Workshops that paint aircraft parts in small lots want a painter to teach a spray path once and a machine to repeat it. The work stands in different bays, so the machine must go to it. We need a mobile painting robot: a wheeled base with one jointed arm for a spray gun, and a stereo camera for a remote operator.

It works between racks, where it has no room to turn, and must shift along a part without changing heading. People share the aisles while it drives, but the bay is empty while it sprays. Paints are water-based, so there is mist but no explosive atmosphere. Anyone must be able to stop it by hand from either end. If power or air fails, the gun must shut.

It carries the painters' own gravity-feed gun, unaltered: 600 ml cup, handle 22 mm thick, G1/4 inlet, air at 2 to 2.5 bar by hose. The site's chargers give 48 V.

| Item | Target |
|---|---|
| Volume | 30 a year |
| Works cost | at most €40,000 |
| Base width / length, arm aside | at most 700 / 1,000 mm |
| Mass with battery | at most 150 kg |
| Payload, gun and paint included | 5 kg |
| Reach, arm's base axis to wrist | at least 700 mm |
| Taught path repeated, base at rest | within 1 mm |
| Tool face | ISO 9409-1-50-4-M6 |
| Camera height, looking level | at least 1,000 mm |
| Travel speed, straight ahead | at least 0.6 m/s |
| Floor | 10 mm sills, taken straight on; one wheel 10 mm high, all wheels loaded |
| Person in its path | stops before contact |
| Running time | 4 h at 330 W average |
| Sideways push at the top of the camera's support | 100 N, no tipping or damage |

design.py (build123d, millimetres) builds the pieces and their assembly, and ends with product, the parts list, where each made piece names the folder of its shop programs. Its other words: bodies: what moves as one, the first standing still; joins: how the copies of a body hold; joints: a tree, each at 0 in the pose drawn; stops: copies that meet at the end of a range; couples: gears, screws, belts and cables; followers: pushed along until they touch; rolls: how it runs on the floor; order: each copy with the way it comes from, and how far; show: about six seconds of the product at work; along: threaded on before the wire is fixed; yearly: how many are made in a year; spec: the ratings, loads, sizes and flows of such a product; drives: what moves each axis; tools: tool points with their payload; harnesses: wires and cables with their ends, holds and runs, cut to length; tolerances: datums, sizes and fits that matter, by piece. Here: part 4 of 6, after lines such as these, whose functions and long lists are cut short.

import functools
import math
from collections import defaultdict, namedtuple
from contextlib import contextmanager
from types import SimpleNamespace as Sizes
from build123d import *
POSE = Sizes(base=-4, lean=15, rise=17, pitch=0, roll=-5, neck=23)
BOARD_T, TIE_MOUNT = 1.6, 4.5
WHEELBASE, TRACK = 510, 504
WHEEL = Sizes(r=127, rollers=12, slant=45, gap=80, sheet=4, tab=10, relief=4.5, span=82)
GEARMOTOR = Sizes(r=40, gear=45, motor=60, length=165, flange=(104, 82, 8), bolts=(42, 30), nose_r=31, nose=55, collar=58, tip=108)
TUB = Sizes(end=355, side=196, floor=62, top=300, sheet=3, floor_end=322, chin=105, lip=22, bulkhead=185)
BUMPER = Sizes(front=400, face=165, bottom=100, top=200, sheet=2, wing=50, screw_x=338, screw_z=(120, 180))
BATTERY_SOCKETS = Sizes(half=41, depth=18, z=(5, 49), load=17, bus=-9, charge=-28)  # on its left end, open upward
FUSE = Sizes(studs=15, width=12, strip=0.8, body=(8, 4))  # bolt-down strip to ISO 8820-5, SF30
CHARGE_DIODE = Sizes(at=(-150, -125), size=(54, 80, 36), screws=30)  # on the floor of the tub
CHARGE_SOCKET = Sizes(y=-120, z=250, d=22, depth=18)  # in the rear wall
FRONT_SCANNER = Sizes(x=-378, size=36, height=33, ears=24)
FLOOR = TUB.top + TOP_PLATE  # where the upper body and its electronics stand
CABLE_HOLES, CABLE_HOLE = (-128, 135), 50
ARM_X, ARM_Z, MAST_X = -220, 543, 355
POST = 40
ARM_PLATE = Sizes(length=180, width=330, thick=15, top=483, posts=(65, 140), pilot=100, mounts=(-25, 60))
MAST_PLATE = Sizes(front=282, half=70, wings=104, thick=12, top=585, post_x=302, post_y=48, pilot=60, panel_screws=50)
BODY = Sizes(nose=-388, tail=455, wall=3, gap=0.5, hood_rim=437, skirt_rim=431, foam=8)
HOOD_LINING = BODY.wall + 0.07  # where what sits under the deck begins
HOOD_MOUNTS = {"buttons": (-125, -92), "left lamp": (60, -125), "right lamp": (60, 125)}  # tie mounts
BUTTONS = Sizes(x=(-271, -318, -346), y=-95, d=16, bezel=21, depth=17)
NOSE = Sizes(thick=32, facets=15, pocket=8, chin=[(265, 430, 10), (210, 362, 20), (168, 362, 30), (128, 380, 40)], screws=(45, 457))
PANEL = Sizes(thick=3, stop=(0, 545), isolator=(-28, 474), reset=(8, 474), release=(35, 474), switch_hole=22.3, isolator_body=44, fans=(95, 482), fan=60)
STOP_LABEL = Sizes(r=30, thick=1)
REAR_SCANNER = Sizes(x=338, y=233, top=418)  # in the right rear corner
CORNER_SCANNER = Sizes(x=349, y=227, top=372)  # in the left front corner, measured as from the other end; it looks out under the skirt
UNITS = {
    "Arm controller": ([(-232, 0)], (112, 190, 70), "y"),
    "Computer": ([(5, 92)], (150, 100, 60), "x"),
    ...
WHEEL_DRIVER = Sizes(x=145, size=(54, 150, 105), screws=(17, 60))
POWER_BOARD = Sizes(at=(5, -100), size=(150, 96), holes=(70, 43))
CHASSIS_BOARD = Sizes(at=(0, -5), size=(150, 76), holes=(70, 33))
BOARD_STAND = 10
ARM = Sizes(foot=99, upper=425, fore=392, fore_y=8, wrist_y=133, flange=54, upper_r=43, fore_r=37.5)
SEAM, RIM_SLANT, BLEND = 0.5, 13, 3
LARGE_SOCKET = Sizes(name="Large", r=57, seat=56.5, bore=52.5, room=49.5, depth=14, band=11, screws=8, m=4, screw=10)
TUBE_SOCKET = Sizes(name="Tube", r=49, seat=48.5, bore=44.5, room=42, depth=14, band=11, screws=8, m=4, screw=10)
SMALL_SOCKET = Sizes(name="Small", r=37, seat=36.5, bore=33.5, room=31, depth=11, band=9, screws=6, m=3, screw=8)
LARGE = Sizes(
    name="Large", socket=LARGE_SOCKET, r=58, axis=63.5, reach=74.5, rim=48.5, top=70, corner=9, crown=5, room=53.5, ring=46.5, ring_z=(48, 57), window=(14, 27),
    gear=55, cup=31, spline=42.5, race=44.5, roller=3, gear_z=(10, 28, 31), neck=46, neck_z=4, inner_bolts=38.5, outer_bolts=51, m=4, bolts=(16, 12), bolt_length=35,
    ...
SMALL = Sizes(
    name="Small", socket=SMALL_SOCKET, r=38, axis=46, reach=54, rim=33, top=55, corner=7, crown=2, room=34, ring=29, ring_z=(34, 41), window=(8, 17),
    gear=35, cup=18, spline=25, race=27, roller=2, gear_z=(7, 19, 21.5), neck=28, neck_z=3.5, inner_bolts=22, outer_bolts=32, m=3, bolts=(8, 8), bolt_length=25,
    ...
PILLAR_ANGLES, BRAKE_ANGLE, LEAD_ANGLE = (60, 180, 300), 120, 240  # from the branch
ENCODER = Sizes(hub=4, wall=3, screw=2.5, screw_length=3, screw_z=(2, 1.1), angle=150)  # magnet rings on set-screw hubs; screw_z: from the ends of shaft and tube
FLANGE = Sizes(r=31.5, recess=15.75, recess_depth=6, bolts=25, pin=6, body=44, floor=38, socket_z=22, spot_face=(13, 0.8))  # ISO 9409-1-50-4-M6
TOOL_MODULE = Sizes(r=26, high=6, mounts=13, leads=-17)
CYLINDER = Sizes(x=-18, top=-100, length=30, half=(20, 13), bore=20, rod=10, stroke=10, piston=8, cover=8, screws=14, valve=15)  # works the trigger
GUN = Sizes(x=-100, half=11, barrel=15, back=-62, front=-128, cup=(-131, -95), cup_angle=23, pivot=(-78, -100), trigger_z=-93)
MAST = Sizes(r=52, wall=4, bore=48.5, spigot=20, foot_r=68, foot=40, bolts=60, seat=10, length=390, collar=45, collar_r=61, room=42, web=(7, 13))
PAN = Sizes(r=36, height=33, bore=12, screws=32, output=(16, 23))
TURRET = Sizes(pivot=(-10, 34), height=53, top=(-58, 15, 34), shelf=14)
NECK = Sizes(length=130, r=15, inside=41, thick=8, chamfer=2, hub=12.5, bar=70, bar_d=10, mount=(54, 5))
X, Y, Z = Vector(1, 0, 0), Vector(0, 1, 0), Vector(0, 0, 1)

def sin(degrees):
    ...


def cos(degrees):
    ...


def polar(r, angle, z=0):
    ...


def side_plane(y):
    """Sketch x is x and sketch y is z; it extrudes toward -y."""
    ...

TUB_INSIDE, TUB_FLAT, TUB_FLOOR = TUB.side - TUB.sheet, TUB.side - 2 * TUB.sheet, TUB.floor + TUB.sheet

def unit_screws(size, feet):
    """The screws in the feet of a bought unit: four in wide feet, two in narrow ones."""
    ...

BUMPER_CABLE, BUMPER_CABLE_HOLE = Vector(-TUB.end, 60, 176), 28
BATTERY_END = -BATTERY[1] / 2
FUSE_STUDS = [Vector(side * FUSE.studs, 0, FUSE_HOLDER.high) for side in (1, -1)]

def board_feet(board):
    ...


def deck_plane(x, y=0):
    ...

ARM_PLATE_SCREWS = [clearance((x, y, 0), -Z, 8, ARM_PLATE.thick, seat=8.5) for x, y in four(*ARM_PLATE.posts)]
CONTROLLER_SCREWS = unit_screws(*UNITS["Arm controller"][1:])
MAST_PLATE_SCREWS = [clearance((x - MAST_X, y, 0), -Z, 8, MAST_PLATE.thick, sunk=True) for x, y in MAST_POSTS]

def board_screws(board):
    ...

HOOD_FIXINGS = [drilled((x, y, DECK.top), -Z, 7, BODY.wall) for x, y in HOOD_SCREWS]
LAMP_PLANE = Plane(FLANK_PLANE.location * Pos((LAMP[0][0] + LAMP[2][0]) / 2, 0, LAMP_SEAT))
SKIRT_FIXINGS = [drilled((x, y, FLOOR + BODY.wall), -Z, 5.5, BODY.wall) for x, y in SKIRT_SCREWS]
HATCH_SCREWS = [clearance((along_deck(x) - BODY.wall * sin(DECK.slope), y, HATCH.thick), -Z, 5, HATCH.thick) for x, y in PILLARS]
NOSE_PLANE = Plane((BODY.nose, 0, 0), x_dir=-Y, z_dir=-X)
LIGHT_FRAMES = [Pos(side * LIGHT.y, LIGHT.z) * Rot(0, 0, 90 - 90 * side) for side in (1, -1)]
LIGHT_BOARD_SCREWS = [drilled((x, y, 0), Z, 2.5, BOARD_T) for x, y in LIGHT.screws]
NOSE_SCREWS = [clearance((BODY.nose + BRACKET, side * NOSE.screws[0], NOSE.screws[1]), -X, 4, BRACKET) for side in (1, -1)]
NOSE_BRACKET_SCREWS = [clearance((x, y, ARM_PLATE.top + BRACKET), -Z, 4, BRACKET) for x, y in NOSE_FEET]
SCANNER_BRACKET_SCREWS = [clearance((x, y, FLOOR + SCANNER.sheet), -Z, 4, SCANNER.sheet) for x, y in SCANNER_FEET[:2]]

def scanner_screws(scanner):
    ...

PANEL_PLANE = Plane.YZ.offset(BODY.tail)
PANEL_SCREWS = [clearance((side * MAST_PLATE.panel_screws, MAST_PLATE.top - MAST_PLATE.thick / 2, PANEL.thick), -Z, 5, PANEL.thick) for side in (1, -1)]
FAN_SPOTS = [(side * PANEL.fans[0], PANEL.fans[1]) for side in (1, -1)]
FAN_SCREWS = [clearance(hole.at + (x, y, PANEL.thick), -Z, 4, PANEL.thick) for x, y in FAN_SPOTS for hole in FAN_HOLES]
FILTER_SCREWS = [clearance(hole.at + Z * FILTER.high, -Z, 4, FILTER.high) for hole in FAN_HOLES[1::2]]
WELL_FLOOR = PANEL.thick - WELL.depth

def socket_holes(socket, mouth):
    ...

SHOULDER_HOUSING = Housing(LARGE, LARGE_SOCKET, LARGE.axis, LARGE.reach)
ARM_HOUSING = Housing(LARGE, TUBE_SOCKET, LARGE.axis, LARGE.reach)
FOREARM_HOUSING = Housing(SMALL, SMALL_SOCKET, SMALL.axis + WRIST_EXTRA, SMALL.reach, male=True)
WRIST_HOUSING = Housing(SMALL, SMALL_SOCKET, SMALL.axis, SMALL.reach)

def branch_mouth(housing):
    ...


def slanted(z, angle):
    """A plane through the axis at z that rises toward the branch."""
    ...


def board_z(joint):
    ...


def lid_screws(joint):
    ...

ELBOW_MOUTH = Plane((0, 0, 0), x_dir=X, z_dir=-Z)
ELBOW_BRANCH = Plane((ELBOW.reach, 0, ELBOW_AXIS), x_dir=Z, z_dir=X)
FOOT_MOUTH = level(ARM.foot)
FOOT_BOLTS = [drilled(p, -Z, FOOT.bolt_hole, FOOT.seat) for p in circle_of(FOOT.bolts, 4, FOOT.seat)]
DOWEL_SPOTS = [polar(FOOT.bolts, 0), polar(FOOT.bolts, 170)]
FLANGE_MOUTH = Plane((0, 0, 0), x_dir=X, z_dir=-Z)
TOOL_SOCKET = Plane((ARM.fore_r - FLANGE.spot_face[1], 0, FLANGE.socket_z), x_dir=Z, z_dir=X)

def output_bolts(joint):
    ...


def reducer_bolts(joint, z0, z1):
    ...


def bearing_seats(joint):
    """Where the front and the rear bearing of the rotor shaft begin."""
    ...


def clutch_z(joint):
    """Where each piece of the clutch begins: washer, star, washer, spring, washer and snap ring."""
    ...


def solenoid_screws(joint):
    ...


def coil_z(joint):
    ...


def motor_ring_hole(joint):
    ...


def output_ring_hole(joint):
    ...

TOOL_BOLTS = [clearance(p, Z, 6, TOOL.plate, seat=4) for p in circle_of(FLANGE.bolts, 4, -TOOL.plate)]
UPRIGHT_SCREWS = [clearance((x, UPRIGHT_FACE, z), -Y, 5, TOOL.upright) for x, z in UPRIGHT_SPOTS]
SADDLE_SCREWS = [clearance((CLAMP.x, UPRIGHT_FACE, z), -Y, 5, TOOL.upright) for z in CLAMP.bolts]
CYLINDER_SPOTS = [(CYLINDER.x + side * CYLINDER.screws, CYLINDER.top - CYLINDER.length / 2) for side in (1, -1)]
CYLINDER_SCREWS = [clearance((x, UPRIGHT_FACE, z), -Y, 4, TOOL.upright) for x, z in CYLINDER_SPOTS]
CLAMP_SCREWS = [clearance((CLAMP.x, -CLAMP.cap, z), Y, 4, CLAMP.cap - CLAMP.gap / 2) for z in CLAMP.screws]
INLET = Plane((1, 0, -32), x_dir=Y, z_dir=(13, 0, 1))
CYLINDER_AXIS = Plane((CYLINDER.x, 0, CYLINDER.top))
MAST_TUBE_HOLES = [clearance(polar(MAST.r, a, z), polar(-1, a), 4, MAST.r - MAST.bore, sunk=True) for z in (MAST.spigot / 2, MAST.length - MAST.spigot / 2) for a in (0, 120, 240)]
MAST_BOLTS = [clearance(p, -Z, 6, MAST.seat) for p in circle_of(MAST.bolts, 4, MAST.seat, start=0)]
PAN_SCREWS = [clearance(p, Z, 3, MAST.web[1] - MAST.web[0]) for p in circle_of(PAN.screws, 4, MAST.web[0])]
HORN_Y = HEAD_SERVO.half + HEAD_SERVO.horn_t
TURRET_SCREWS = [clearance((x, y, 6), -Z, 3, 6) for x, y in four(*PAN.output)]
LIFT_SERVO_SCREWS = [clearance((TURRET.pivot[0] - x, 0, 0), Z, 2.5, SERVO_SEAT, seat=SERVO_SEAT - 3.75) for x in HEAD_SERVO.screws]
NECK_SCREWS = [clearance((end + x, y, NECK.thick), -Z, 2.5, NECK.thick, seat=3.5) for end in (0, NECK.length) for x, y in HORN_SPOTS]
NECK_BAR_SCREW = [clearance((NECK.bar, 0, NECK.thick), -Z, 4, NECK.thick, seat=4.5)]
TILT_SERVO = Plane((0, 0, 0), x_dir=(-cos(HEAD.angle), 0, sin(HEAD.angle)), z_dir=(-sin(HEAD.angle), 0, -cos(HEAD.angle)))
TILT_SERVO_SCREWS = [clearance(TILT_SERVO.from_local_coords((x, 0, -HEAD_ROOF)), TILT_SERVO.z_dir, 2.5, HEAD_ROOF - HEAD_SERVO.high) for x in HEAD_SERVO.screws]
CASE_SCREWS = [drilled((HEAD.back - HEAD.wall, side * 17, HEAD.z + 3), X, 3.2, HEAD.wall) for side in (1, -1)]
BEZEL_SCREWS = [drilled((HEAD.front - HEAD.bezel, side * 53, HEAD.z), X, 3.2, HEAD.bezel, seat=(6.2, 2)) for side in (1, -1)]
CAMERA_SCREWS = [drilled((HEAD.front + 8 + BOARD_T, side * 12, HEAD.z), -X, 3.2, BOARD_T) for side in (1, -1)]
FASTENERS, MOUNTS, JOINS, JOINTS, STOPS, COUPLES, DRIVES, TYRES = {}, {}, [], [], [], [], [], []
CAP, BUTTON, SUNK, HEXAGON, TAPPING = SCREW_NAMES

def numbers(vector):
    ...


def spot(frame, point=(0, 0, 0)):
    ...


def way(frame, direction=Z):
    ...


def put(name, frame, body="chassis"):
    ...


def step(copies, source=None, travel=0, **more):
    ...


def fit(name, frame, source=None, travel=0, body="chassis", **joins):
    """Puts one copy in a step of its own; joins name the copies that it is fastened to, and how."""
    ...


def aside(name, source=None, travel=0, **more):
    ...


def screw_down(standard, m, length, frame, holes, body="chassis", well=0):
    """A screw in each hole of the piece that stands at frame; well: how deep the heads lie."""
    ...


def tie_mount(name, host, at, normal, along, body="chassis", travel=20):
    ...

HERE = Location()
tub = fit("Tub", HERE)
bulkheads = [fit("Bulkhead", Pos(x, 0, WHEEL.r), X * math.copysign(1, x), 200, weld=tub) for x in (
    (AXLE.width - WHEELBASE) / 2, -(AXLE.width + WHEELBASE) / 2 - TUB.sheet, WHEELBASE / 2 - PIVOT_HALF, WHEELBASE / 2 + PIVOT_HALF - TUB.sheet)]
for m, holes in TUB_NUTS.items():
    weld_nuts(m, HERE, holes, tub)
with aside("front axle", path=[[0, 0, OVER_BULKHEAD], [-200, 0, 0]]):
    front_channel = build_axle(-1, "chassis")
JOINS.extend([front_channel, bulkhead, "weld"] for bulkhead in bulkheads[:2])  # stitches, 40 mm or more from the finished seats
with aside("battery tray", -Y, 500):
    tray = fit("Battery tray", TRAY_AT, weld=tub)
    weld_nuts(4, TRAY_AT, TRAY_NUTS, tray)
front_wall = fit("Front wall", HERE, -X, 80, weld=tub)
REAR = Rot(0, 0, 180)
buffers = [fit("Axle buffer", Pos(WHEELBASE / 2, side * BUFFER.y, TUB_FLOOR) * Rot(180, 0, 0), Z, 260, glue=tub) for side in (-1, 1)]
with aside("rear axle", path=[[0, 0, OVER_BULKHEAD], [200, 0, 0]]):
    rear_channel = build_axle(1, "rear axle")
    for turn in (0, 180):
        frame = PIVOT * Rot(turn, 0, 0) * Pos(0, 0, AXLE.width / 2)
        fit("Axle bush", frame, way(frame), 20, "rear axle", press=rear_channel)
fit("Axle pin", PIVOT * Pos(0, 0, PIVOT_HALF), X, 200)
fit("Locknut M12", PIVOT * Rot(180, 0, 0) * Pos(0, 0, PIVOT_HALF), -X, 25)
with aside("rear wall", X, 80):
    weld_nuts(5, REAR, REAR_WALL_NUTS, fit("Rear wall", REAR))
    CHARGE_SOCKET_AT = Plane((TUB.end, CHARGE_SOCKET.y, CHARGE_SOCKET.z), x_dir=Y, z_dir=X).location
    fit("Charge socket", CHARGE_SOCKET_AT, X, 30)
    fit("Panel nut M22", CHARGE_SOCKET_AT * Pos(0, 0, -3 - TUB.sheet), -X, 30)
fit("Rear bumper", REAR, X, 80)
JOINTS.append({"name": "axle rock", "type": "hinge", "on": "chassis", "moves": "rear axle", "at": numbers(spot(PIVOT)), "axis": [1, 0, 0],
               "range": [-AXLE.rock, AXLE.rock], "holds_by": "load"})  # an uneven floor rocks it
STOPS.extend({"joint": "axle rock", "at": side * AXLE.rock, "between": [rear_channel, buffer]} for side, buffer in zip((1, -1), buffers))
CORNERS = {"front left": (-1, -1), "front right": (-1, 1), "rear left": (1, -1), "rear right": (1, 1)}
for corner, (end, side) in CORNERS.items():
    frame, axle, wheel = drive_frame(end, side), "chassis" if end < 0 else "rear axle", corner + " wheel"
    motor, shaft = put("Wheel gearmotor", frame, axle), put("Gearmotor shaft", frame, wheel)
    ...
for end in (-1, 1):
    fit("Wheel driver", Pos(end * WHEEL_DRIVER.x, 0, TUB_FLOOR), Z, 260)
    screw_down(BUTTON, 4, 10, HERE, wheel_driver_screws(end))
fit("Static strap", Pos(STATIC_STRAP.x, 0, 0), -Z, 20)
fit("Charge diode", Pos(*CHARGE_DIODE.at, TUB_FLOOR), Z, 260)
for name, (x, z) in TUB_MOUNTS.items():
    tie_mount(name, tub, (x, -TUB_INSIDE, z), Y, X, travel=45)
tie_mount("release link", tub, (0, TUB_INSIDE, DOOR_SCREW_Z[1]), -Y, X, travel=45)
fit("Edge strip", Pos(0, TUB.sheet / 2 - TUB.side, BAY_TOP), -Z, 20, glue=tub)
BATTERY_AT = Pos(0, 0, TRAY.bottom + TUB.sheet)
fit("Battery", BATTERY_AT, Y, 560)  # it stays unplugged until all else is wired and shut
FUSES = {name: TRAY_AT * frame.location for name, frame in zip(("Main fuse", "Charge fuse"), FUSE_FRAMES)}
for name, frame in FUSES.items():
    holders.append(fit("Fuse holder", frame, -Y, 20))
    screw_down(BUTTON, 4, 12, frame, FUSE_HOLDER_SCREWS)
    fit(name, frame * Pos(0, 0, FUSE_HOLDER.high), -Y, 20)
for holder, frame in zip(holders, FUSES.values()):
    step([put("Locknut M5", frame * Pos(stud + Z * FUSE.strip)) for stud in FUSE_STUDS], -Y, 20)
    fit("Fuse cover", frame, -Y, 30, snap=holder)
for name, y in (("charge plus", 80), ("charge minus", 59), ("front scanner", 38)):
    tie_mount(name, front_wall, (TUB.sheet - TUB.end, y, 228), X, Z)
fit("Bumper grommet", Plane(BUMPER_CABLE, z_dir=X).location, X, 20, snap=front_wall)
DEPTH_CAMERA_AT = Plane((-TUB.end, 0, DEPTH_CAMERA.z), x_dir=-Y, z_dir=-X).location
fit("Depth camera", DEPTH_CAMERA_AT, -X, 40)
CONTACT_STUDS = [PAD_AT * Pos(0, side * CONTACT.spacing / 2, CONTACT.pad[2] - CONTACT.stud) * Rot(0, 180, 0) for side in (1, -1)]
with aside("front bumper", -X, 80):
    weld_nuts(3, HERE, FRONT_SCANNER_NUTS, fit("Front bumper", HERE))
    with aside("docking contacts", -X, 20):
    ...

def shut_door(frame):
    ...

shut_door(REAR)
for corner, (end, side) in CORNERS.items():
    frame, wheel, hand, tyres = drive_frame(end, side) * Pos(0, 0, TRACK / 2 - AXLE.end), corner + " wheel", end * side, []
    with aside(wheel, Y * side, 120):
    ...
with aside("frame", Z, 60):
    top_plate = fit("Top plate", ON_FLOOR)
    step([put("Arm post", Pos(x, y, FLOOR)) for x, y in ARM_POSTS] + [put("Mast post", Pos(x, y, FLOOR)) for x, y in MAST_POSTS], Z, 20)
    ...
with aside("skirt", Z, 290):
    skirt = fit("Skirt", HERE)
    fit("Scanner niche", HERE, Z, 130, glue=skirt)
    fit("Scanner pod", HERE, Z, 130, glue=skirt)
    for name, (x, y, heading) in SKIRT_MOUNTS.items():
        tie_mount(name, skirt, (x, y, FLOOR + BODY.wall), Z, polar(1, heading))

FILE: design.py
screw_down(BUTTON, 4, 10, HERE, SKIRT_FIXINGS)
for name, (places, size, feet) in UNITS.items():
    for frame in (Pos(*at, FLOOR) for at in places):
        if name == "Arm controller":
            step([put("Collar screw", frame * Pos(hole.at + Z * 0.1)) for hole in CONTROLLER_SCREWS[2:]], Z, 20)
            step([put(name, frame)], path=[[16, 0, 0], [0, 0, 290]])
            screw_down(CAP, 4, 10, frame, CONTROLLER_SCREWS[:2])
        else:
            fit(name, frame, Z, 290)
            screw_down(CAP, 4, 10, frame, unit_screws(size, feet))
for name, board in (("Power board", POWER_BOARD), ("Chassis board", CHASSIS_BOARD)):
    step([put("Board pillar M3x10", Pos(x, y, FLOOR)) for x, y in board_feet(board)], Z, 20)
    fit(name, Pos(*board.at, FLOOR + BOARD_STAND), Z, 280)
    screw_down(CAP, 3, 6, Pos(*board.at, FLOOR + BOARD_STAND), board_screws(board))
for name, bracket, scanner, frame in (("Rear scanner", "Scanner bracket", REAR_SCANNER, HERE), ("Corner scanner", "Corner bracket", CORNER_SCANNER, REAR)):
    with aside(name.lower(), Z, 280):
        fit(bracket, frame)
        fit(name, frame * Pos(scanner.x, scanner.y, scanner.top), -Z, 40)
        screw_down(CAP, 4, 12, frame, scanner_screws(scanner))
    screw_down(CAP, 4, 12, frame, SCANNER_BRACKET_SCREWS)
with aside("arm plate", Z, 120):
    arm_plate = fit("Arm plate", Pos(ARM_X, 0, ARM_PLATE.top))
    for name, side in (("base power", 1), ("base CAN", -1)):
        tie_mount(name, arm_plate, (ARM_X + ARM_PLATE.mounts[0], side * ARM_PLATE.mounts[1], ARM_PLATE.top - ARM_PLATE.thick), -Z, Y)
screw_down(CAP, 8, 25, Pos(ARM_X, 0, ARM_PLATE.top), ARM_PLATE_SCREWS)
MAST_AT = Pos(MAST_X, 0, MAST_PLATE.top)
fit("Mast plate", MAST_AT, Z, 30)
screw_down(SUNK, 8, 30, MAST_AT, MAST_PLATE_SCREWS)
with aside("nose", -X, 120):
    nose = fit("Nose", NOSE_PLANE.location)
    for frame in (NOSE_PLANE.location * light for light in LIGHT_FRAMES):
        fit("Light guide", frame * LIGHT_FRAMES[0].inverse(), -X, 30, glue=nose)
        fit("Light board", frame * Pos(0, 0, NOSE.pocket - BOARD_T), X, 20)
        screw_down(TAPPING, 2.2, 6.5, frame * Pos(0, 0, NOSE.pocket - BOARD_T), LIGHT_BOARD_SCREWS)
    fit("Nose bracket", HERE, X, 20)
    screw_down(CAP, 4, 12, HERE, NOSE_SCREWS)
screw_down(CAP, 4, 10, HERE, NOSE_BRACKET_SCREWS)
PANEL_AT = PANEL_PLANE.location
WELL_AT = PANEL_AT * Pos(0, 0, WELL_FLOOR)
STOP_AT = PANEL_AT * Pos(*PANEL.stop, PANEL.thick + STOP_LABEL.thick)
with aside("rear panel", X, 100):
    fit("Switch well", PANEL_AT, -X, 20, weld=fit("Rear panel", PANEL_AT))  # its corners are welded shut too
    fit("Stop label", STOP_AT * Pos(0, 0, -STOP_LABEL.thick), X, 20)
    fit("Emergency stop button", STOP_AT, X, 90)
    fit("Panel nut M22", PANEL_AT * Pos(*PANEL.stop, -3), -X, 60)
    for name, at, source, nut in (("Brake release button", PANEL.release, X, BUTTONS.d), ("Reset button", PANEL.reset, X, BUTTONS.d), ("Main isolator", PANEL.isolator, -X, 22)):
        fit(name, WELL_AT * Pos(*at), source, 90)
        fit(f"Panel nut M{nut}", WELL_AT * Pos(*at, (-3 - PANEL.thick) * (source == X)), -source, 60)
    step([put("Fan", PANEL_AT * Pos(*at)) for at in FAN_SPOTS], -X, 90)
    screw_down(BUTTON, 4, 16, PANEL_AT, FAN_SCREWS[::2])
    for frame in (PANEL_AT * Pos(*at, PANEL.thick) for at in FAN_SPOTS):  # the fans blow inward, so air only leaves by the scoops and slits
        fit("Filter mat", frame, X, 20)
        fit("Filter cover", frame, X, 20)
        screw_down(BUTTON, 4, 16, frame, FILTER_SCREWS)
screw_down(BUTTON, 5, 12, PANEL_AT, PANEL_SCREWS)
for frame in (Pos(0, 0, BODY.skirt_rim), Pos(0, 0, BODY.skirt_rim + BODY.foam) * Rot(180, 0, 0)):
    fit("Seam strip", frame, Z, 170, glue=skirt)
LAMP_FRAMES = [LAMP_PLANE.location, Plane(LAMP_PLANE.origin - Y * 2 * LAMP_PLANE.origin.Y, x_dir=X, z_dir=LAMP_PLANE.z_dir - Y * 2 * LAMP_PLANE.z_dir.Y).location]
BUTTON_FRAMES = [deck_plane(x, BUTTONS.y).location for x in BUTTONS.x]
with aside("hood", Z, 180):
    hood = fit("Hood", HERE)
    for side, frame in zip(("Left", "Right"), LAMP_FRAMES):
        fit(side + " scoop", HERE, -Z, 180, glue=hood)
        fit("Tail lamp", frame, -way(frame), 180, glue=fit(side + " tail lens", HERE, -Z, 180, glue=hood))
    fit("Deck stop label", BUTTON_FRAMES[2], way(BUTTON_FRAMES[2]), 20, glue=hood)
    for name, frame in zip(("Deck button", "Deck button", "Deck stop button"), BUTTON_FRAMES):
        fit(name, frame, way(frame), 40)
        fit("Panel nut M16", frame * Pos(0, 0, -3 - HOOD_LINING), -way(frame), 100)
    for name, (x, y) in HOOD_MOUNTS.items():
        under = deck_plane(x, y).offset(-HOOD_LINING)
        tie_mount(name, hood, under.origin, -under.z_dir, under.x_dir, travel=170)
screw_down(BUTTON, 5, 12, HERE, HOOD_FIXINGS)

# ---------------------------------------------------------------- arm
FOOT_AT = Pos(ARM_X, 0, ARM_Z)
TURNED = FOOT_AT * Rot(0, 0, POSE.base)
SIDEWAYS, UPPER, FORE = way(TURNED, Y), way(TURNED, (sin(POSE.lean), 0, cos(POSE.lean))), way(TURNED, (-cos(POSE.rise), 0, sin(POSE.rise)))
WRIST_TURN = TURNED * Rot(0, POSE.pitch, 0) * Rot(-POSE.roll, 0, 0)
AHEAD, UP = way(WRIST_TURN, -X), way(WRIST_TURN)
SHOULDER_AT = spot(FOOT_AT, (0, 0, ARM.foot + LARGE.axis))
ELBOW_AT = SHOULDER_AT + UPPER * ARM.upper

WRIST_AT = ELBOW_AT + FORE * ARM.fore + SIDEWAYS * ARM.wrist_y
HAND_AT = WRIST_AT + AHEAD * (SMALL.axis + SMALL.reach)
SEAMS = [Plane(origin, x_dir=branch, z_dir=inward).location for origin, branch, inward in (
    (spot(FOOT_AT, (0, 0, ARM.foot)), SIDEWAYS, Z),
    (SHOULDER_AT + SIDEWAYS * LARGE.reach, UPPER, SIDEWAYS),
    (ELBOW_AT + SIDEWAYS * LARGE.reach, -UPPER, SIDEWAYS),
    (WRIST_AT - SIDEWAYS * SMALL.reach, -FORE, -SIDEWAYS),
    (WRIST_AT + AHEAD * SMALL.axis, -SIDEWAYS, -AHEAD),
    (HAND_AT - UP * SMALL.axis, -AHEAD, UP))]
ELBOW_FRAME = Plane(spot(SEAMS[2]), x_dir=FORE, z_dir=-SIDEWAYS).location
TOOL_AT = Plane(spot(SEAMS[5]) - UP * ARM.flange, x_dir=-AHEAD, z_dir=UP).location
FLANGE_AT = TOOL_AT * Pos(0, 0, ARM.flange) * Rot(180, 0, 0)
HOUSINGS = [("Shoulder housing", SHOULDER_HOUSING), *[("Arm housing", ARM_HOUSING)] * 2, ("Forearm housing", FOREARM_HOUSING), *[("Wrist housing", WRIST_HOUSING)] * 2]
BRANCHES = [seam * branch_mouth(housing).location for seam, (_, housing) in zip(SEAMS, HOUSINGS)]
OUTPUTS = [FOOT_AT * FOOT_MOUTH.location, BRANCHES[0], ELBOW_FRAME * ELBOW_MOUTH.location, BRANCHES[4], BRANCHES[5], FLANGE_AT * FLANGE_MOUTH.location]
AXES = ["base", "shoulder", "elbow", "wrist 1", "wrist 2", "wrist 3"]
LINKS = ["chassis", "shoulder link", "upper arm", "forearm", "wrist link 1", "wrist link 2", "tool"]
CASTINGS, BRIDGES = [], []
ELBOW_BEND = 90 + POSE.lean - POSE.rise
RANGES = [(360, POSE.base), (360, POSE.lean), (160, -ELBOW_BEND), (360, POSE.rise - POSE.pitch), (360, -POSE.roll), (360, 0)]


def housing_link(k):
    """The first two housings turn with their joint; the others hold theirs."""
    return LINKS[k + (k < 2)]


def build_joint(k):
    (housing_name, housing), at, out, axis = HOUSINGS[k], SEAMS[k], OUTPUTS[k], AXES[k]
    joint, up, fixed, output, rotor = housing.joint, way(at), housing_link(k), LINKS[k + (k >= 2)], AXES[k] + " rotor"
    named = lambda piece: f"{joint.name} {piece}"

    def bearing(z):
        rings = [put(f"Bearing {joint.bearing} {ring} ring", at * Pos(0, 0, z), body) for ring, body in (("inner", rotor), ("outer", fixed))]
        step(rings, up, 60)
        return rings

    def pillars(name, z):  # screwed in with thread lock
        step([put(name, at * Rot(0, 0, angle) * Pos(joint.pillars, 0, z) * Rot(0, 0, 30), fixed) for angle in PILLAR_ANGLES], up, 60)

    def encoder_ring(name, frame, hole, seat, body):
        fit(named(name), frame, up, 60, body)
        fit("Set screw M2.5x3", frame * Plane((0, seat + ENCODER.screw_length, hole.at.Z), z_dir=Y).location, way(frame, Y), 6, body)

    casting = fit(housing_name, at, body=fixed)
    CASTINGS.append(casting)
    with aside(axis + " cartridge", -up, 120):
        case = fit(named("motor case"), at, body=fixed)
        front = bearing(bearing_seats(joint)[0])
        stator = fit(named("stator"), at, up, 50, fixed, glue=case)
        with aside(rotor, up, 90):
            shaft = fit(named("rotor shaft"), at, body=rotor)
            magnets = fit(named("rotor"), at, up, 70, rotor, glue=shaft)
            fit(named("tube bush"), at, up, 20, rotor, press=shaft)
        rear = bearing(bearing_seats(joint)[1])
        JOINS.extend([[front[0], shaft, "press"], [rear[0], shaft, "press"], [front[1], case, "glue"]])
        shield = fit(named("end shield"), at, up, 40, fixed, glue=rear[1])
        fit(named("lead grommet"), at * Pos(polar(joint.lead[0], LEAD_ANGLE, joint.shield_z)), up, 15, fixed, snap=shield)
        pillars(named("board pillar"), joint.shield_z)
        clutch = [fit(named(piece), at * Pos(0, 0, z), up, 30, axis + " star" if piece == "brake star" else rotor)
                  for piece, z in zip(("clutch washer", "brake star", "clutch washer", "wave spring", "clutch washer", "snap ring"), clutch_z(joint))]
        encoder_ring("motor encoder ring", at, motor_ring_hole(joint), joint.flat, rotor)
        brake = at * Rot(0, 0, BRAKE_ANGLE)
        solenoid = [put(named("brake solenoid"), brake, fixed), put(named("brake pin"), brake, axis + " brake pin")]
        step(solenoid, way(brake, X), 45)
        screw_down(BUTTON, 2.5, 6, brake, solenoid_screws(joint), fixed)
        flexspline, spline, cam = put(named("flexspline"), at, fixed), put(named("circular spline"), out, output), put(named("wave generator"), at, rotor)
        step([flexspline, put(named("crossed roller outer ring"), at, fixed), put(named("crossed roller inner ring"), out, output), spline, cam], -up, 45)
        JOINS.append([cam, shaft, "press"])
    screw_down(CAP, joint.m, joint.bolt_length, at, reducer_bolts(joint, *joint.gear_z[:2]), fixed)
    fit(named("lip seal"), at, -up, 15, fixed, press=casting)
    with aside(axis + " output", -up, 120):
        hub = fit(named("output flange"), out, body=output)
        fit(named("inner seal"), out, up, 15, output, press=hub)
        fit(named("centre tube"), out, up, 25, output, press=hub)
    screw_down(CAP, joint.m, joint.bolt_length, out, output_bolts(joint), output)
    fit(named("joint board"), at * Pos(0, 0, board_z(joint)), up, 60, fixed)
    encoder_ring("output encoder ring", at * Rot(0, 0, ENCODER.angle - 90), output_ring_hole(joint), joint.journal / 2, output)
    pillars("Long lid pillar" if housing.male else named("lid pillar"), board_z(joint) + BOARD_T)

    line = {"type": "hinge", "at": numbers(spot(at)), "axis": numbers(up)}
    JOINTS.append({"name": axis, "on": LINKS[k], "moves": LINKS[k + 1], **line, "range": [side * RANGES[k][0] - RANGES[k][1] for side in (-1, 1)]})
    JOINTS.append({"name": rotor, "on": fixed, "moves": rotor, **line})
    # The star slips at 1.7 N m (small: 0.29), so a pin that drops at speed is not sheared. The spring is squeezed by 2.4 mm, so 0.3 mm in the stack changes this by an eighth.
    JOINTS.append({"name": axis + " clutch", "on": rotor, "moves": axis + " star", **line, "holds_by": [clutch[2], clutch[1]]})
    drop = joint.shield_z + 2 - coil_z(joint)  # without power the pin drops between the arms of the star
    JOINTS.append({"name": axis + " brake", "on": fixed, "moves": axis + " brake pin", "type": "slide", "at": numbers(spot(brake, (joint.pin[0], 0, coil_z(joint)))),
                   "axis": numbers(up), "range": [drop, 0], "holds_by": solenoid})  # the coil holds it up against its spring
    STOPS.extend({"joint": axis + " brake", "at": end, "between": solenoid} for end in (drop, 0))
    COUPLES.append({"follows": rotor, "drive": axis, "ratio": -101 if k < 2 else 101, "between": [cam, flexspline if k < 2 else spline], "unit": True})
    DRIVES.append({"joint": axis, "by": [stator, magnets], "rated": 108 if k < 3 else 14, "peak": 150 if k < 3 else 28, "speed": 180, "brake": True})


def close_socket(socket, mouth, body):
    screw_down(SUNK, socket.m, socket.screw, mouth, socket_holes(socket, Plane.XY), body)
    step([put(socket.name + " seam band", mouth, body)], in_place="opened")  # it is a closed ring, stretched over the housing


RISER_AT = FOOT_AT
riser = fit("Arm riser", RISER_AT, Z, 130)
for dowel in DOWEL_SPOTS:
    fit("Dowel 8x20", FOOT_AT * Pos(dowel - Z * 11), Z, 20, press=riser)
fit("Arm foot", FOOT_AT, Z, 60)
screw_down(CAP, 8, 90, FOOT_AT, FOOT_BOLTS)
FORE_TUBE_AT = ELBOW_FRAME * ELBOW_BRANCH.location
with aside("base joint", Z, 40):
    build_joint(0)
close_socket(LARGE_SOCKET, OUTPUTS[0], "chassis")
with aside("shoulder joint", SIDEWAYS, 40):
    build_joint(1)
close_socket(LARGE_SOCKET, OUTPUTS[1], "shoulder link")
fit("Upper arm tube", BRANCHES[1], UPPER, 40, "upper arm")
close_socket(TUBE_SOCKET, BRANCHES[1], "upper arm")
with aside("elbow joint", UPPER, 40):
    build_joint(2)
close_socket(TUBE_SOCKET, BRANCHES[2], "upper arm")
fit("Elbow", ELBOW_FRAME, -SIDEWAYS, 40, "forearm")
close_socket(LARGE_SOCKET, OUTPUTS[2], "forearm")
fit("Forearm tube", FORE_TUBE_AT, FORE, 40, "forearm")
close_socket(TUBE_SOCKET, FORE_TUBE_AT, "forearm")
for k, source, mouth in ((3, FORE, BRANCHES[3]), (4, SIDEWAYS, BRANCHES[4]), (5, AHEAD, BRANCHES[5])):
    with aside(AXES[k] + " joint", source, 40):
        build_joint(k)
    close_socket(SMALL_SOCKET, mouth, housing_link(k))
MODULE_AT = FLANGE_AT * Pos(0, 0, FLANGE.floor) * Rot(180, 0, 0)
with aside("tool flange", -UP, 40):
    flange = fit("Tool flange", FLANGE_AT, body="tool")
    module = fit("Tool module", MODULE_AT, UP, 50, "tool", glue=flange)
    for name, side in (("tool power", 1), ("tool CAN", -1)):
        tie_mount(name, module, spot(MODULE_AT, (0, side * TOOL_MODULE.mounts, TOOL_MODULE.high)), UP, way(MODULE_AT, X), "tool", 40)
    fit("Tool socket", FLANGE_AT * TOOL_SOCKET.location, -AHEAD, 20, "tool")
close_socket(SMALL_SOCKET, OUTPUTS[5], "tool")
for k, (seam, (_, housing)) in enumerate(zip(SEAMS, HOUSINGS)):
    frame = seam * Pos(0, 0, housing.axis)
    BRIDGES.append(fit("Long cable bridge" if housing.male else housing.joint.name + " cable bridge", seam, way(seam), 60, housing_link(k)))
    fit(housing.joint.name + " lid gasket", frame * slanted(housing.joint.rim, RIM_SLANT).location, way(frame), 45, housing_link(k), glue=CASTINGS[k])
    fit(housing.joint.name + " lid", frame, way(frame), 45, housing_link(k))
    screw_down(CAP, housing.joint.pillar_m, 8, frame, lid_screws(housing.joint), housing_link(k), well=25)

# ---------------------------------------------------------------- tool
TOOL_SIDE = way(TOOL_AT, Y)
fit("Dowel 6x12", TOOL_AT * Pos(FLANGE.bolts, 0, -6), -UP, 20, "tool", press=flange)
fit("Tool plate", TOOL_AT, -UP, 20, "tool")
screw_down(CAP, 6, 16, TOOL_AT, TOOL_BOLTS, "tool")
with aside("gun carrier", -UP, 60):
    tie_mount("valve", fit("Tool upright", TOOL_AT, body="tool"), spot(TOOL_AT, (19, FLANGE.r, -55)), -TOOL_SIDE, UP, "tool")
    fit("Gun saddle", TOOL_AT, -TOOL_SIDE, 20, "tool")
    screw_down(CAP, 5, 16, TOOL_AT, SADDLE_SCREWS, "tool")
    step([put("Cylinder spacer", TOOL_AT * side_plane(FLANGE.r).location * Pos(*at), "tool") for at in CYLINDER_SPOTS], -TOOL_SIDE, 50)
    cylinder = [put("Trigger cylinder", TOOL_AT, "tool"), put("Trigger rod", TOOL_AT, "rod")]
    step([*cylinder, put("Trigger valve", TOOL_AT, "tool")], -TOOL_SIDE, 30)
    screw_down(CAP, 4, 35, TOOL_AT, CYLINDER_SCREWS, "tool")
    step([*[put(name, TOOL_AT, "tool") for name in ("Spray gun", "Air cap", "Needle knob", "Fan knob", "Paint cup", "Cup lid")], put("Gun trigger", TOOL_AT, "trigger")], -TOOL_SIDE, 60)
    fit("Air inlet", TOOL_AT, way(TOOL_AT, INLET.z_dir), 20, "tool")
    fit("Saddle cap", TOOL_AT, -TOOL_SIDE, 20, "tool")
    screw_down(CAP, 4, 30, TOOL_AT, CLAMP_SCREWS, "tool")
screw_down(CAP, 5, 16, TOOL_AT, UPRIGHT_SCREWS, "tool")
fit("Tool plug", FLANGE_AT * TOOL_SOCKET.location, -AHEAD, 12, "tool")
JOINTS.append({"name": "spray", "type": "slide", "on": "tool", "moves": "rod", "at": numbers(spot(TOOL_AT, CYLINDER_AXIS.origin)), "axis": numbers(UP), "range": [0, CYLINDER.stroke]})
STOPS.extend({"joint": "spray", "at": end, "between": cylinder} for end in (0, CYLINDER.stroke))
JOINTS.append({"name": "trigger", "type": "hinge", "on": "tool", "moves": "trigger", "at": numbers(spot(TOOL_AT, (GUN.pivot[0], 0, GUN.pivot[1]))), "axis": numbers(-TOOL_SIDE), "range": [0, 10]})
DRIVES.append({"joint": "spray", "by": cylinder, "rated": 48, "peak": 63, "speed": 100})  # at 2 and 2.5 bar, less 15 N for its spring and seals

# ---------------------------------------------------------------- mast and head
TUBE_AT = MAST_AT * Pos(0, 0, MAST.foot)
COLLAR_AT = TUBE_AT * Pos(0, 0, MAST.length)
PAN_AT = COLLAR_AT * Pos(0, 0, MAST.web[1])
TURRET_AT = PAN_AT * Pos(0, 0, PAN.height)
LIFT_AT = TURRET_AT * Pos(TURRET.pivot[0], 0, TURRET.pivot[1])
NECK_AT = LIFT_AT * Rot(0, -POSE.neck, 0)
HEAD_AT = Pos(spot(NECK_AT, (NECK.length, 0, 0)))
fit("Mast foot", MAST_AT, Z, 30)
screw_down(CAP, 6, 20, MAST_AT, MAST_BOLTS)
fit("Mast tube", TUBE_AT, Z, 40)
with aside("mast collar", Z, 40):
    fit("Mast collar", COLLAR_AT)
    pan = [put("Pan actuator", PAN_AT), put("Pan output", PAN_AT, "turret")]
    step(pan, Z, 50)
    screw_down(CAP, 3, 12, COLLAR_AT, PAN_SCREWS)
screw_down(SUNK, 4, 10, TUBE_AT, MAST_TUBE_HOLES)
with aside("turret", Z, 30):
    fit("Turret", TURRET_AT, body="turret")
    lift = [put("Head servo", LIFT_AT * REAR, "turret"), put("Head servo horn", NECK_AT, "neck")]
    step(lift, Z, 50)
    screw_down(CAP, 2.5, 8, TURRET_AT, LIFT_SERVO_SCREWS, "turret")
screw_down(CAP, 3, 12, TURRET_AT, TURRET_SCREWS, "turret")


def fit_neck_link(name, frame, cable):
    out = way(frame)
    with aside(name, out, 40):
        seat = spot(NECK_AT, (NECK.mount[0], 0, NECK.mount[1])) + out * NECK.inside
        tie_mount(cable, fit("Neck link", frame, body="neck"), seat, -out, way(NECK_AT, X), "neck")


for side in (1, -1):
    flank = NECK_AT * Rot(-90 * side, 0, 0)
    link = flank * Pos(0, 0, NECK.inside)
    fit("Neck hub", flank * Pos(0, 0, HORN_Y), Y * side, 60, "neck")
    if side > 0:
        fit_neck_link("right neck link", link, "tilt servo")
        screw_down(CAP, 2.5, 30, link, NECK_SCREWS[:3], "neck")
        fit("Neck bar", flank * Pos(NECK.bar, 0, 0), -Y, 120, "neck")
    fit("Neck hub", flank * Pos(NECK.length, 0, HORN_Y), -Y, 60, "neck")
    if side > 0:
        with aside("head", -Y, 140):
            fit("Head arm", HEAD_AT, body="head")
            tilt = [put("Head servo", HEAD_AT * TILT_SERVO.location, "head"), put("Head servo horn", NECK_AT * Pos(NECK.length, 0, 0), "neck")]
            step(tilt, TILT_SERVO.z_dir, 50)
            screw_down(CAP, 2.5, 8, HEAD_AT, TILT_SERVO_SCREWS, "head")
            fit("Camera case", HEAD_AT, -X, 20, "head")
            screw_down(TAPPING, 2.9, 9.5, HEAD_AT, CASE_SCREWS, "head")
    else:
        fit("Neck link", link, way(link), 40, "neck")
    screw_down(CAP, 2.5, 30, link, NECK_SCREWS[3 * (side > 0):], "neck")
    screw_down(CAP, 4, 10, link, NECK_BAR_SCREW, "neck")
with aside("camera", -X, 30):
    fit("Camera bezel", HEAD_AT, body="head")
    fit("Stereo camera", HEAD_AT, X, 20, "head")
    screw_down(TAPPING, 2.9, 9.5, HEAD_AT, CAMERA_SCREWS, "head")
screw_down(TAPPING, 2.9, 9.5, HEAD_AT, BEZEL_SCREWS, "head")
for name, on, moves, frame, axis, travel, by, rated, peak in (
        ("head pan", "chassis", "turret", PAN_AT, Z, [-90, 90], pan, 2, 5),
        ("neck lift", "turret", "neck", LIFT_AT, -Y, [18 - POSE.neck, 63 - POSE.neck], lift, 1.5, 4),
        ("head tilt", "neck", "head", HEAD_AT, Y, [-25, 65], tilt, 1.5, 4)):
    JOINTS.append({"name": name, "type": "hinge", "on": on, "moves": moves, "at": numbers(spot(frame)), "axis": numbers(axis), "range": travel})
    DRIVES.append({"joint": name, "by": by, "rated": rated, "peak": peak, "speed": 120})

HATCH_AT = deck_plane(ARM_X).location
step([put("Deck hatch", HATCH_AT)], path=[[0, 0, 90], [70, 0, 0], [0, -450, 0]])
screw_down(BUTTON, 5, 16, HATCH_AT, HATCH_SCREWS)
shut_door(HERE)  # the battery has just been plugged in, with the isolator off


# ================================================================ wiring
# Rails   48 V 54 A in silicone AWG6 (for 91 A): battery plug, 80 A fuse beside it, isolator, power board, two contactors in series, and back to the board's outlets.
#         Behind the contactors: 2 x 19 A for the wheel drivers (25 A fuses, silicone AWG12 for 38 A) and 12 A for the arm controller (15 A fuse).
#         48 V 4 A (5 A fuse), ahead of the contactors: converter. It gives 24 V 5 A (computer, safety relay, corner scanners, and either the contactor coils
#         or the brake release: 4 A at most) and 12 V 8 A (chassis board).
#         12 V from the chassis board, each fused: head servos 3 A, router 2 A, lamps and fans 1 A, front scanner 0.5 A.
#         48 V 12 A from the arm controller through the three large joint boards (PTFE AWG16 for 15.6 A; two AWG20 a pole through the shoulder).
#         A 5 A fuse on the elbow's board feeds the wrists (PTFE AWG22 for 6.6 A) and the tool module, which gives the trigger's valve 12 V.
# Charge  10 A from the docking contacts, or from a hand charger on the socket in the rear wall, through an ideal diode each and a 30 A fuse (AWG10).
#         The diodes keep contacts and socket dead, and need no supply but the charger's, which also wakes a pack that has cut off.
# Wheels  Each gearmotor has a power lead (three phases, brake) and a cable for encoder and Hall sensors to its half of a wheel driver; CAN from the chassis board.
#         While it is held, the button on the tail lifts all four brakes with 24 V from ahead of the contactors, so that a stopped robot can be pushed.
# Arm     Each joint board drives its motor and its brake solenoid, and carries the sensors of both encoder rings. Power and CAN are a pair each, tied on both
#         sides of every joint; their plugs pass the centre tubes. Where a joint turns them a full turn each way in a short length, they lie as loose fine wires
#         from tie to tie, screened by the steel tube; elsewhere they are twisted.
# CAN     The arm's bus ends in 120 ohm in the arm controller and in the tool module. The wheels' bus is a star, with 2 x 120 ohm at its middle on the chassis board.
# Head    Pan actuator, lift servo and tilt servo hang on one RS-485 bus. Both cameras go to the computer by USB.
# Stop    The buttons on the tail and on the deck, and the two corner scanners, each feed the safety relay by two channels. It at once opens the two stop inputs
#         of the arm controller and of each wheel driver: the gun shuts and the drives brake, without the computer. After 1 s it drops both contactors and the
#         head's 12 V: all brakes close, and the neck sinks on its gears. It starts again, if the mirror contacts show that both contactors have opened:
#         after a button by the reset button, after a scanner 2 s after its field is clear.
#         The scanners' fields reach 350 mm beyond the outline on all four sides: from 0.7 m/s, 110 mm to react, 125 mm to brake at 2 m/s2, and 100 mm of tolerance.
FREE_LENGTHS = {  # from plug to tie to plug
    "front left motor": [170], "front left encoder": [210], "front right motor": [170], "front right encoder": [210], "rear left motor": [170], "rear left encoder": [210],
    "rear right motor": [170], "rear right encoder": [210], "battery load": [115, 190, 610], "battery charge": [95, 235, 165], "battery plus": [195, 585, 120],
    "charge feed": [190, 135], "battery bus": [290, 375], "charge socket": [110, 128, 143, 153, 210], "front driver supply": [370], "rear driver supply": [490],
    "front driver bus": [255], "front driver stop": [565], "rear driver bus": [275], "rear driver stop": [375], "charge plus": [145, 345, 255], "charge minus": [160, 325, 250],
    "release link": [360, 345], "brake release": [310, 90, 85, 110], "front scanner": [130, 390], "depth camera": [455], "contactor feed": [155], "contactor link": [78],
    "contactor return": [155], "converter": [295, 80], "arm supply": [120, 170], "logic supply": [195], "computer supply": [245], "relay supply": [220],
    "contactor 1 coil": [200], "contactor 2 coil": [295], "head power": [175], "computer bus": [105], "router supply": [200], "computer link": [220], "arm link": [190, 185],
    "rear scanner": [215], "rear scanner stop": [240, 160], "corner scanner": [95, 95, 255, 230, 200, 265, 330], "stop button": [145, 85, 165, 315], "stop signal": [240, 360],
    "isolator": [225, 265, 240], "fans": [195, 210, 175, 160], "nose lights": [180, 175, 320, 160], "hood": [160, 160, 295, 245, 295, 140, 120, 41, 100, 145, 275],
    "base motor": [90], "base brake": [50], "shoulder motor": [90], "shoulder brake": [50], "elbow motor": [90], "elbow brake": [50], "wrist 1 motor": [65],
    "wrist 1 brake": [41], "wrist 2 motor": [65], "wrist 2 brake": [41], "wrist 3 motor": [65], "wrist 3 brake": [41], "base power": [90, 340, 43],
    "shoulder power": [34, 187, 43], "upper arm power": [34, 425, 34], "forearm power": [60, 565, 45], "wrist 2 power": [50, 180, 19], "wrist 3 power": [24, 155, 19],
    "tool power": [21, 135, 24], "base CAN": [100, 340, 55], "shoulder CAN": [50, 184, 55], "upper arm CAN": [50, 425, 50], "forearm CAN": [55, 565, 55],
    "wrist 2 CAN": [55, 185, 26], "wrist 3 CAN": [30, 150, 26], "tool CAN": [21, 135, 30], "tool socket": [19], "trigger valve": [85, 52], "trigger air": [125],
    "mast bus": [355, 540], "lift servo": [190], "tilt servo": [90, 85], "stereo camera": [370, 670, 195],
}
HARNESSES = []


def socket(copy, kind, at, out=Z, row=X, frame=HERE, **more):
    return {"on": copy, "by": kind, "at": numbers(spot(frame, at)), "out": numbers(way(frame, out)), "row": numbers(way(frame, row)), **more}


def on_unit(name, kind, x, y, copy=1, **more):
    places, size, _ = UNITS[name]
    return socket(f"{name}-{copy}", kind, Vector(places[copy - 1]) + (x, y, FLOOR + size[2]), **more)


def on_board(copy, number, **more):
    return {"board": copy, "ref": f"J{number}", **more}


def on_mount(name, bundle):
    copy, frame = MOUNTS[name]
    return {"tie": copy, "at": numbers(spot(frame, Z * (TIE_MOUNT + bundle / 2 + 0.2))), "along": numbers(way(frame, X))}


def on_bar(copy, at):
    return {"tie": copy, "at": numbers(at), "along": numbers(Z)}


def breakout(at, along):
    return {"at": numbers(at), "along": numbers(along)}


def harness(name, after, ends, holds, runs, cover=None, **conductors):
    """Runs name ends and holds, with the points between them; cover: one for all runs, or one for each."""
    lengths, laid = iter(FREE_LENGTHS.get(name, ())), []
    for run, wrap in zip(runs, cover if isinstance(cover, list) else [cover] * len(runs)):
        via = []
        for item in run[:-1]:
            via += [item, next(lengths, 0)] if isinstance(item, str) else [numbers(item)]
        laid.append({"via": via + [run[-1]], **({"cover": wrap} if wrap else {})})
    ends = {key: end if end.get("by") in ("lead", "solder", "ferrule", "fitting") else {**end, "keyed": f"label: {name}"} for key, end in ends.items()}
    HARNESSES.append({"name": name, "after": after, "ends": ends, "holds": holds, "runs": laid, **conductors})


def lead(name, after, start, via, end, wires=(), cable=None, cover=None, pins=None, loose=False, strands=1):
    """A harness from one plug to another; via: points and holds in turn; pins: those of the first plug, if they don't count up from 1;
    loose: it has no cover between its two ties; strands: wires for each pin."""
    wires = [(first, *wire) for first, wire in zip(pins or range(1, len(wires) + 1), wires)]
    holds = {f"tie {k}": item for k, item in enumerate(via) if isinstance(item, dict)}
    run = ["a", *[f"tie {k}" if isinstance(item, dict) else item for k, item in enumerate(via)], "b"]
    if cable:
        cores = {"cores": [[net, str(first), str(pin), colour, amps] for pin, (first, net, colour, amps) in enumerate(wires, 1)]} if wires else {}
        conductors = {"cables": [{**cable, "from": "a", "to": "b", **cores}]}
    else:
        conductors = {"wires": [[net, f"a.{first}", f"b.{pin}", wire, amps] for pin, (first, net, wire, amps) in enumerate(wires, 1) for _ in range(strands)]}
    runs = [run]
    if loose:
        near, far = map(run.index, holds)
        runs, cover = [run[:near + 1], run[near:far + 1], run[far:]], [cover, None, cover]
    harness(name, after, {"a": start, "b": end}, holds, runs, cover, **conductors)


def cores(nets, colours, amps, gauge=None, kind="silicone"):
    return [(net, f"AWG{gauge} {kind} {colour}" if gauge else colour, amps) for net, colour in zip(nets.split(), colours.split())]


def points(frame, *local):
    return [spot(frame, point) for point in local]


POWER, LOGIC, BOARDS_IN = "Power board-1", "Chassis board-1", "Chassis board-1"
LATER, THREADED = {"after": BOARDS_IN}, {"fitted_in_place": True}
USB, ETHERNET = {"kind": "USB cable", "d": 3.5, "amps": 0.5}, {"kind": "Cat6 slim patch cable", "d": 3.8, "amps": 0.2}
ENCODER_CABLE, TOOL_CABLE = {"kind": "12x0.14 screened cable", "d": 6.3}, {"kind": "2x0.25 cable", "d": 3.5}
CAMERA_CABLE, AIR_HOSE = {"kind": "USB cable, screened, high-flex", "d": 2.6, "amps": 0.3}, {"kind": "PU hose 4x2.5", "d": 4}
SAFE_STOP = cores("SI0 SI0_FEED SI1 SI1_FEED", "brown white blue black", 0.05, 22)
CAN = cores("CANH CANL GND", "yellow green black", 0.05, 24)
DRIVER_TOP, MOTOR_TOP = TUB_FLOOR + WHEEL_DRIVER.size[2], WHEEL.r + GEARMOTOR.motor / 2 + 6


def grommet(k, x, y):
    """Up through the front or the rear grommet."""
    return [(CABLE_HOLES[k] + x, y, z) for z in (TUB.top - 8, FLOOR + 12)]


def on_battery(kind, x, row, **more):
    """Plugged last of all."""
    return socket("Battery-1", kind, (x, BATTERY_END - BATTERY_SOCKETS.depth / 2, BATTERY_SOCKETS.z[1]), Z, row, BATTERY_AT, after="Deck hatch-1", **more)


def on_fuse(name, stud):
    return socket(name + "-1", "ring M5", FUSE_STUDS[stud] + Z * FUSE.strip, Y, Z, FUSES[name])


def on_diode(x, y, **more):
    return socket("Charge diode-1", "ferrule", Vector(CHARGE_DIODE.at) + (x, y, TUB_FLOOR + CHARGE_DIODE.size[2]), **more)


def over_the_battery(end, tie):
    """From a terminal behind the door, up and in through the tub's opening toward a tie."""
    (x, y, _), (tie_x, _, tie_z) = end["at"], tie["at"]
    reach = abs(tie_x - x) / 3
    return [(x, y, 212), (x, -210, 235), (x * 1.1, reach - 200, 236), ((x + tie_x) / 2, reach - 190, max(232, (236 + tie_z) / 2))]


def arch(start, end, z):
    return ((start["at"][0] + end["at"][0]) / 2, (start["at"][1] + end["at"][1]) / 2, z)


def on_stud(number, **more):
    return on_board(POWER, number, by="ring M5", out=numbers(X), **more)


def main_lead(net, colour, amps=54):
    return cores(net, colour, amps, 6)


# ---------------------------------------------------------------- chassis
for k, (corner, (end, side)) in enumerate(CORNERS.items(), 1):
    driver, motor, x0, x1 = f"Wheel driver-{1 + (end > 0)}", f"Wheel gearmotor-{k}", end * (WHEEL_DRIVER.x + 10), end * WHEELBASE / 2
    lead(corner + " motor", "Battery-1", socket(driver, "Mega-Fit 2x3", (x0, side * 62, DRIVER_TOP)), [((x0 + x1) / 2, side * 69, 232)], socket(motor, "Mega-Fit 2x3", (x1, side * 76, MOTOR_TOP)),
         cores("U V W", "brown black grey", 11, 14) + cores("BRAKE+ BRAKE-", "red blue", 0.4, 16), cover="braid")
    lead(corner + " encoder", "Battery-1", socket(driver, "Micro-Fit 2x6", (x0 - 20 * end, side * 42, DRIVER_TOP)), [((x0 + x1) / 2 - 10 * end, side * 42, 245)], socket(motor, "Micro-Fit 2x6", (x1, side * 42, MOTOR_TOP)),
         cores("+5V 0V A+ A- B+ B- Z+ Z- HALL_U HALL_V HALL_W", "brown white green yellow grey pink blue red black violet orange", 0.15), ENCODER_CABLE)
FUSES_IN = "Charge fuse-1"
for name, plug, fuse, far, mount, bundle, onward, rise, wires in (  # the SB50's contacts for AWG6 are rated 120 A
        ("battery load", on_battery("SB50", BATTERY_SOCKETS.load, X, amps=120), on_fuse("Main fuse", 1), on_stud(1, **LATER), "battery minus", 7.2,
         [(180, -150, 245), (135, -60, 258), *grommet(1, 1, -15), (95, -22, 440), (25, -72, 420)], 226, main_lead("GND PACK", "black red")),
        ("battery charge", on_battery("XT90", BATTERY_SOCKETS.charge, -X), on_fuse("Charge fuse", 0), on_diode(-6, -28), "minus door", 5.4,
         [(-180, -175, 205)], 212, cores("CHARGE- PACK_CHARGE", "black red", 10, 10))):
    tie = on_mount(mount, bundle)
    harness(name, FUSES_IN, {"plug": plug, "fuse": fuse, "minus": far}, {"tie": tie},
            [["plug", arch(plug, fuse, rise), "fuse"], ["plug", *over_the_battery(plug, tie), "tie", *onward, "minus"]],
            wires=[[net, f"plug.{pin}", end + ".1", wire, amps] for pin, end, (net, wire, amps) in zip((1, 2), ("minus", "fuse"), wires)])
start, tie = on_fuse("Main fuse", 0), on_mount("battery plus", 7.2)

lead("battery plus", FUSES_IN, start,
     [*over_the_battery(start, tie), tie, (185, -150, 266), (150, -55, 268), *grommet(1, 12, -9), (185, -35, 440), (275, -82, 392),
      {**on_bar("Mast post-2", (MAST_PLATE.post_x + 12, -MAST_PLATE.post_y - POST / 2 - 3.8, 435)), "after": "@rear panel"}, (320, -74, 465), (342, -46, 484)],
     socket("Main isolator-1", "ferrule", (PANEL.isolator[0], PANEL.isolator[1] + 10, -45), -Z, frame=WELL_AT, after="@rear panel"), main_lead("FUSED", "red"))
start, tie = on_fuse("Charge fuse", 1), on_mount("plus door", 5.4)
lead("charge feed", FUSES_IN, start, [*over_the_battery(start, tie), tie, (-170, -178, 190)], on_diode(-18, -28), cores("CHARGE+", "red", 10, 10))
start, tie = on_battery("JST XH 3", BATTERY_SOCKETS.bus, Y), on_mount("battery bus", 3)
lead("battery bus", FUSES_IN, start, [*over_the_battery(start, tie), tie, (-165, -150, 262), (-130, -50, 262), *grommet(0, 10, -12), (-80, -42, 362)], on_board(LOGIC, 11, **LATER), CAN, cover="twisted")
lead("charge socket", FUSES_IN, socket("Charge socket-1", "ferrule", (0, 0, -CHARGE_SOCKET.depth), -Z, frame=CHARGE_SOCKET_AT, pitch=8),
     [(305, -155, 262), *[on_mount("socket " + place, 9.2) for place in "1234"], (-178, -150, 262), (-165, -127, 170)], on_diode(-12, 0, pitch=12),
     cores("SERVICE+ CHARGE-", "red black", 10, 12), cover="twisted")
lead("front driver supply", "Battery-1", socket("Wheel driver-1", "XT60", (12 - WHEEL_DRIVER.x, -16, DRIVER_TOP)), [*grommet(0, -4, -13), (-100, -70, 375), (-50, -132, 385)],
     on_board(POWER, 5, **LATER), cores("GND FRONT", "black red", 19, 12))
lead("rear driver supply", "Battery-1", socket("Wheel driver-2", "XT60", (WHEEL_DRIVER.x - 14, -12, DRIVER_TOP)), [*grommet(1, -12, -6), (90, -15, 415), (30, -110, 440)],
     on_board(POWER, 6, **LATER), cores("GND REAR", "black red", 19, 12))
for k, (title, end) in enumerate((("front", -1), ("rear", 1))):
    driver = f"Wheel driver-{k + 1}"
    lead(title + " driver bus", "Battery-1", socket(driver, "JST XH 3", (end * (WHEEL_DRIVER.x - 16), 8, DRIVER_TOP)), [*grommet(k, -15 * end, 7 * k), (end * 80, -22 + 14 * k, 352)],
         on_board(LOGIC, 2 + k, **LATER), CAN, cover="twisted")
    lead(title + " driver stop", "Battery-1", socket(driver, "pluggable 3.81 4", (end * (WHEEL_DRIVER.x + 8), 20, DRIVER_TOP)),
         [*grommet(k, 10 * end, 14), *([(160, 25, 420), (152, 70, 445)] if k else [(-110, 25, 440), (80, 80, 450)])], on_unit("Safety relay", "pluggable 3.81 4", 15 * end, 0, **LATER), SAFE_STOP, cover="yellow sleeve")
for k, (title, net, colour) in enumerate((("plus", "DOCK+", "red"), ("minus", "CHARGE-", "black"))):
    through = BUMPER_CABLE + (0, 5 - 6 * k, -6 * k)
    lead("charge " + title, "@front bumper", socket(f"Contact stud-{k + 1}", "ring M4", (0, 0, 0), X, Z, CONTACT_STUDS[k], after=f"Contact stud-{k + 1}"),
         [through - X * 12, through + X * 10, on_mount("charge " + title, 5.4), (-330, 35, 282 - 8 * k), (-325, -150, 270 - 16 * k),
          on_mount("dock " + title, 5.4), (-205 + 8 * k, -125, 240 - 14 * k)], on_diode(12 * k - 18, 28), cores(net, colour, 10, 10))
RELEASE = cores("RELEASE GND", "violet black", 1.6, 20)
lead("release link", "Battery-1", socket("Wheel driver-2", "Micro-Fit 2", (WHEEL_DRIVER.x + 20, 2, DRIVER_TOP)),
     [(168, 12, 245), (120, 140, 258), on_mount("release link", 3.6), (-120, 140, 258), (-168, 22, 240)], socket("Wheel driver-1", "Micro-Fit 2", (-WHEEL_DRIVER.x - 20, 2, DRIVER_TOP)), RELEASE, cover="twisted")
harness("brake release", "Battery-1",
        {"driver": socket("Wheel driver-2", "Micro-Fit 2", (WHEEL_DRIVER.x + 5, 0, DRIVER_TOP)), "supply": on_unit("Converter", "Micro-Fit 2", 22, 16, **LATER),
         "button": socket("Brake release button-1", "spade 2.8", (*PANEL.release, -BUTTONS.depth), -Z, frame=WELL_AT, pitch=7, after="@rear panel")},
        {"fork": {**breakout((265, -8, 392), X), **LATER}, "tie": {**on_bar("Mast post-1", (MAST_PLATE.post_x + 12, 26, 435)), "after": "@rear panel"}},
        [["driver", *grommet(1, 3, 3), (185, -2, 375), "fork"], ["supply", (240, -35, 390), "fork"], ["fork", "tie", (345, 30, 472), "button"]], "twisted",
        wires=[[net, *ends, wire, amps] for (net, wire, amps), ends in zip(cores("+24V", "orange", 1.6, 20) + RELEASE, (("supply.1", "button.1"), ("button.2", "driver.1"), ("supply.2", "driver.2")))])
lead("front scanner", "@front bumper", socket("Front scanner-1", "JST GH 4", (FRONT_SCANNER.x, 0, BUMPER.top), -Z),
     [(-374, 30, 185), BUMPER_CABLE + (0, -6, 6), (-342, 48, 198), on_mount("front scanner", 3), (-290, 25, 268), (-160, 10, 270), *grommet(0, 0, 8), (-85, 18, 350)],
     on_board(LOGIC, 5, **LATER), cores("SCAN_12V GND SCAN_A SCAN_B", "red black yellow green", 0.1, 26), cover="twisted")
lead("depth camera", "@front bumper", socket("Depth camera-1", "USB-C", (0, 0, 0), -Z, frame=DEPTH_CAMERA_AT), [(-180, 0, 254), *grommet(0, -13, 3), (-125, 30, 400), (-85, 52, 428)],
     on_unit("Computer", "USB-C", -60, -32, **LATER), cable=USB)
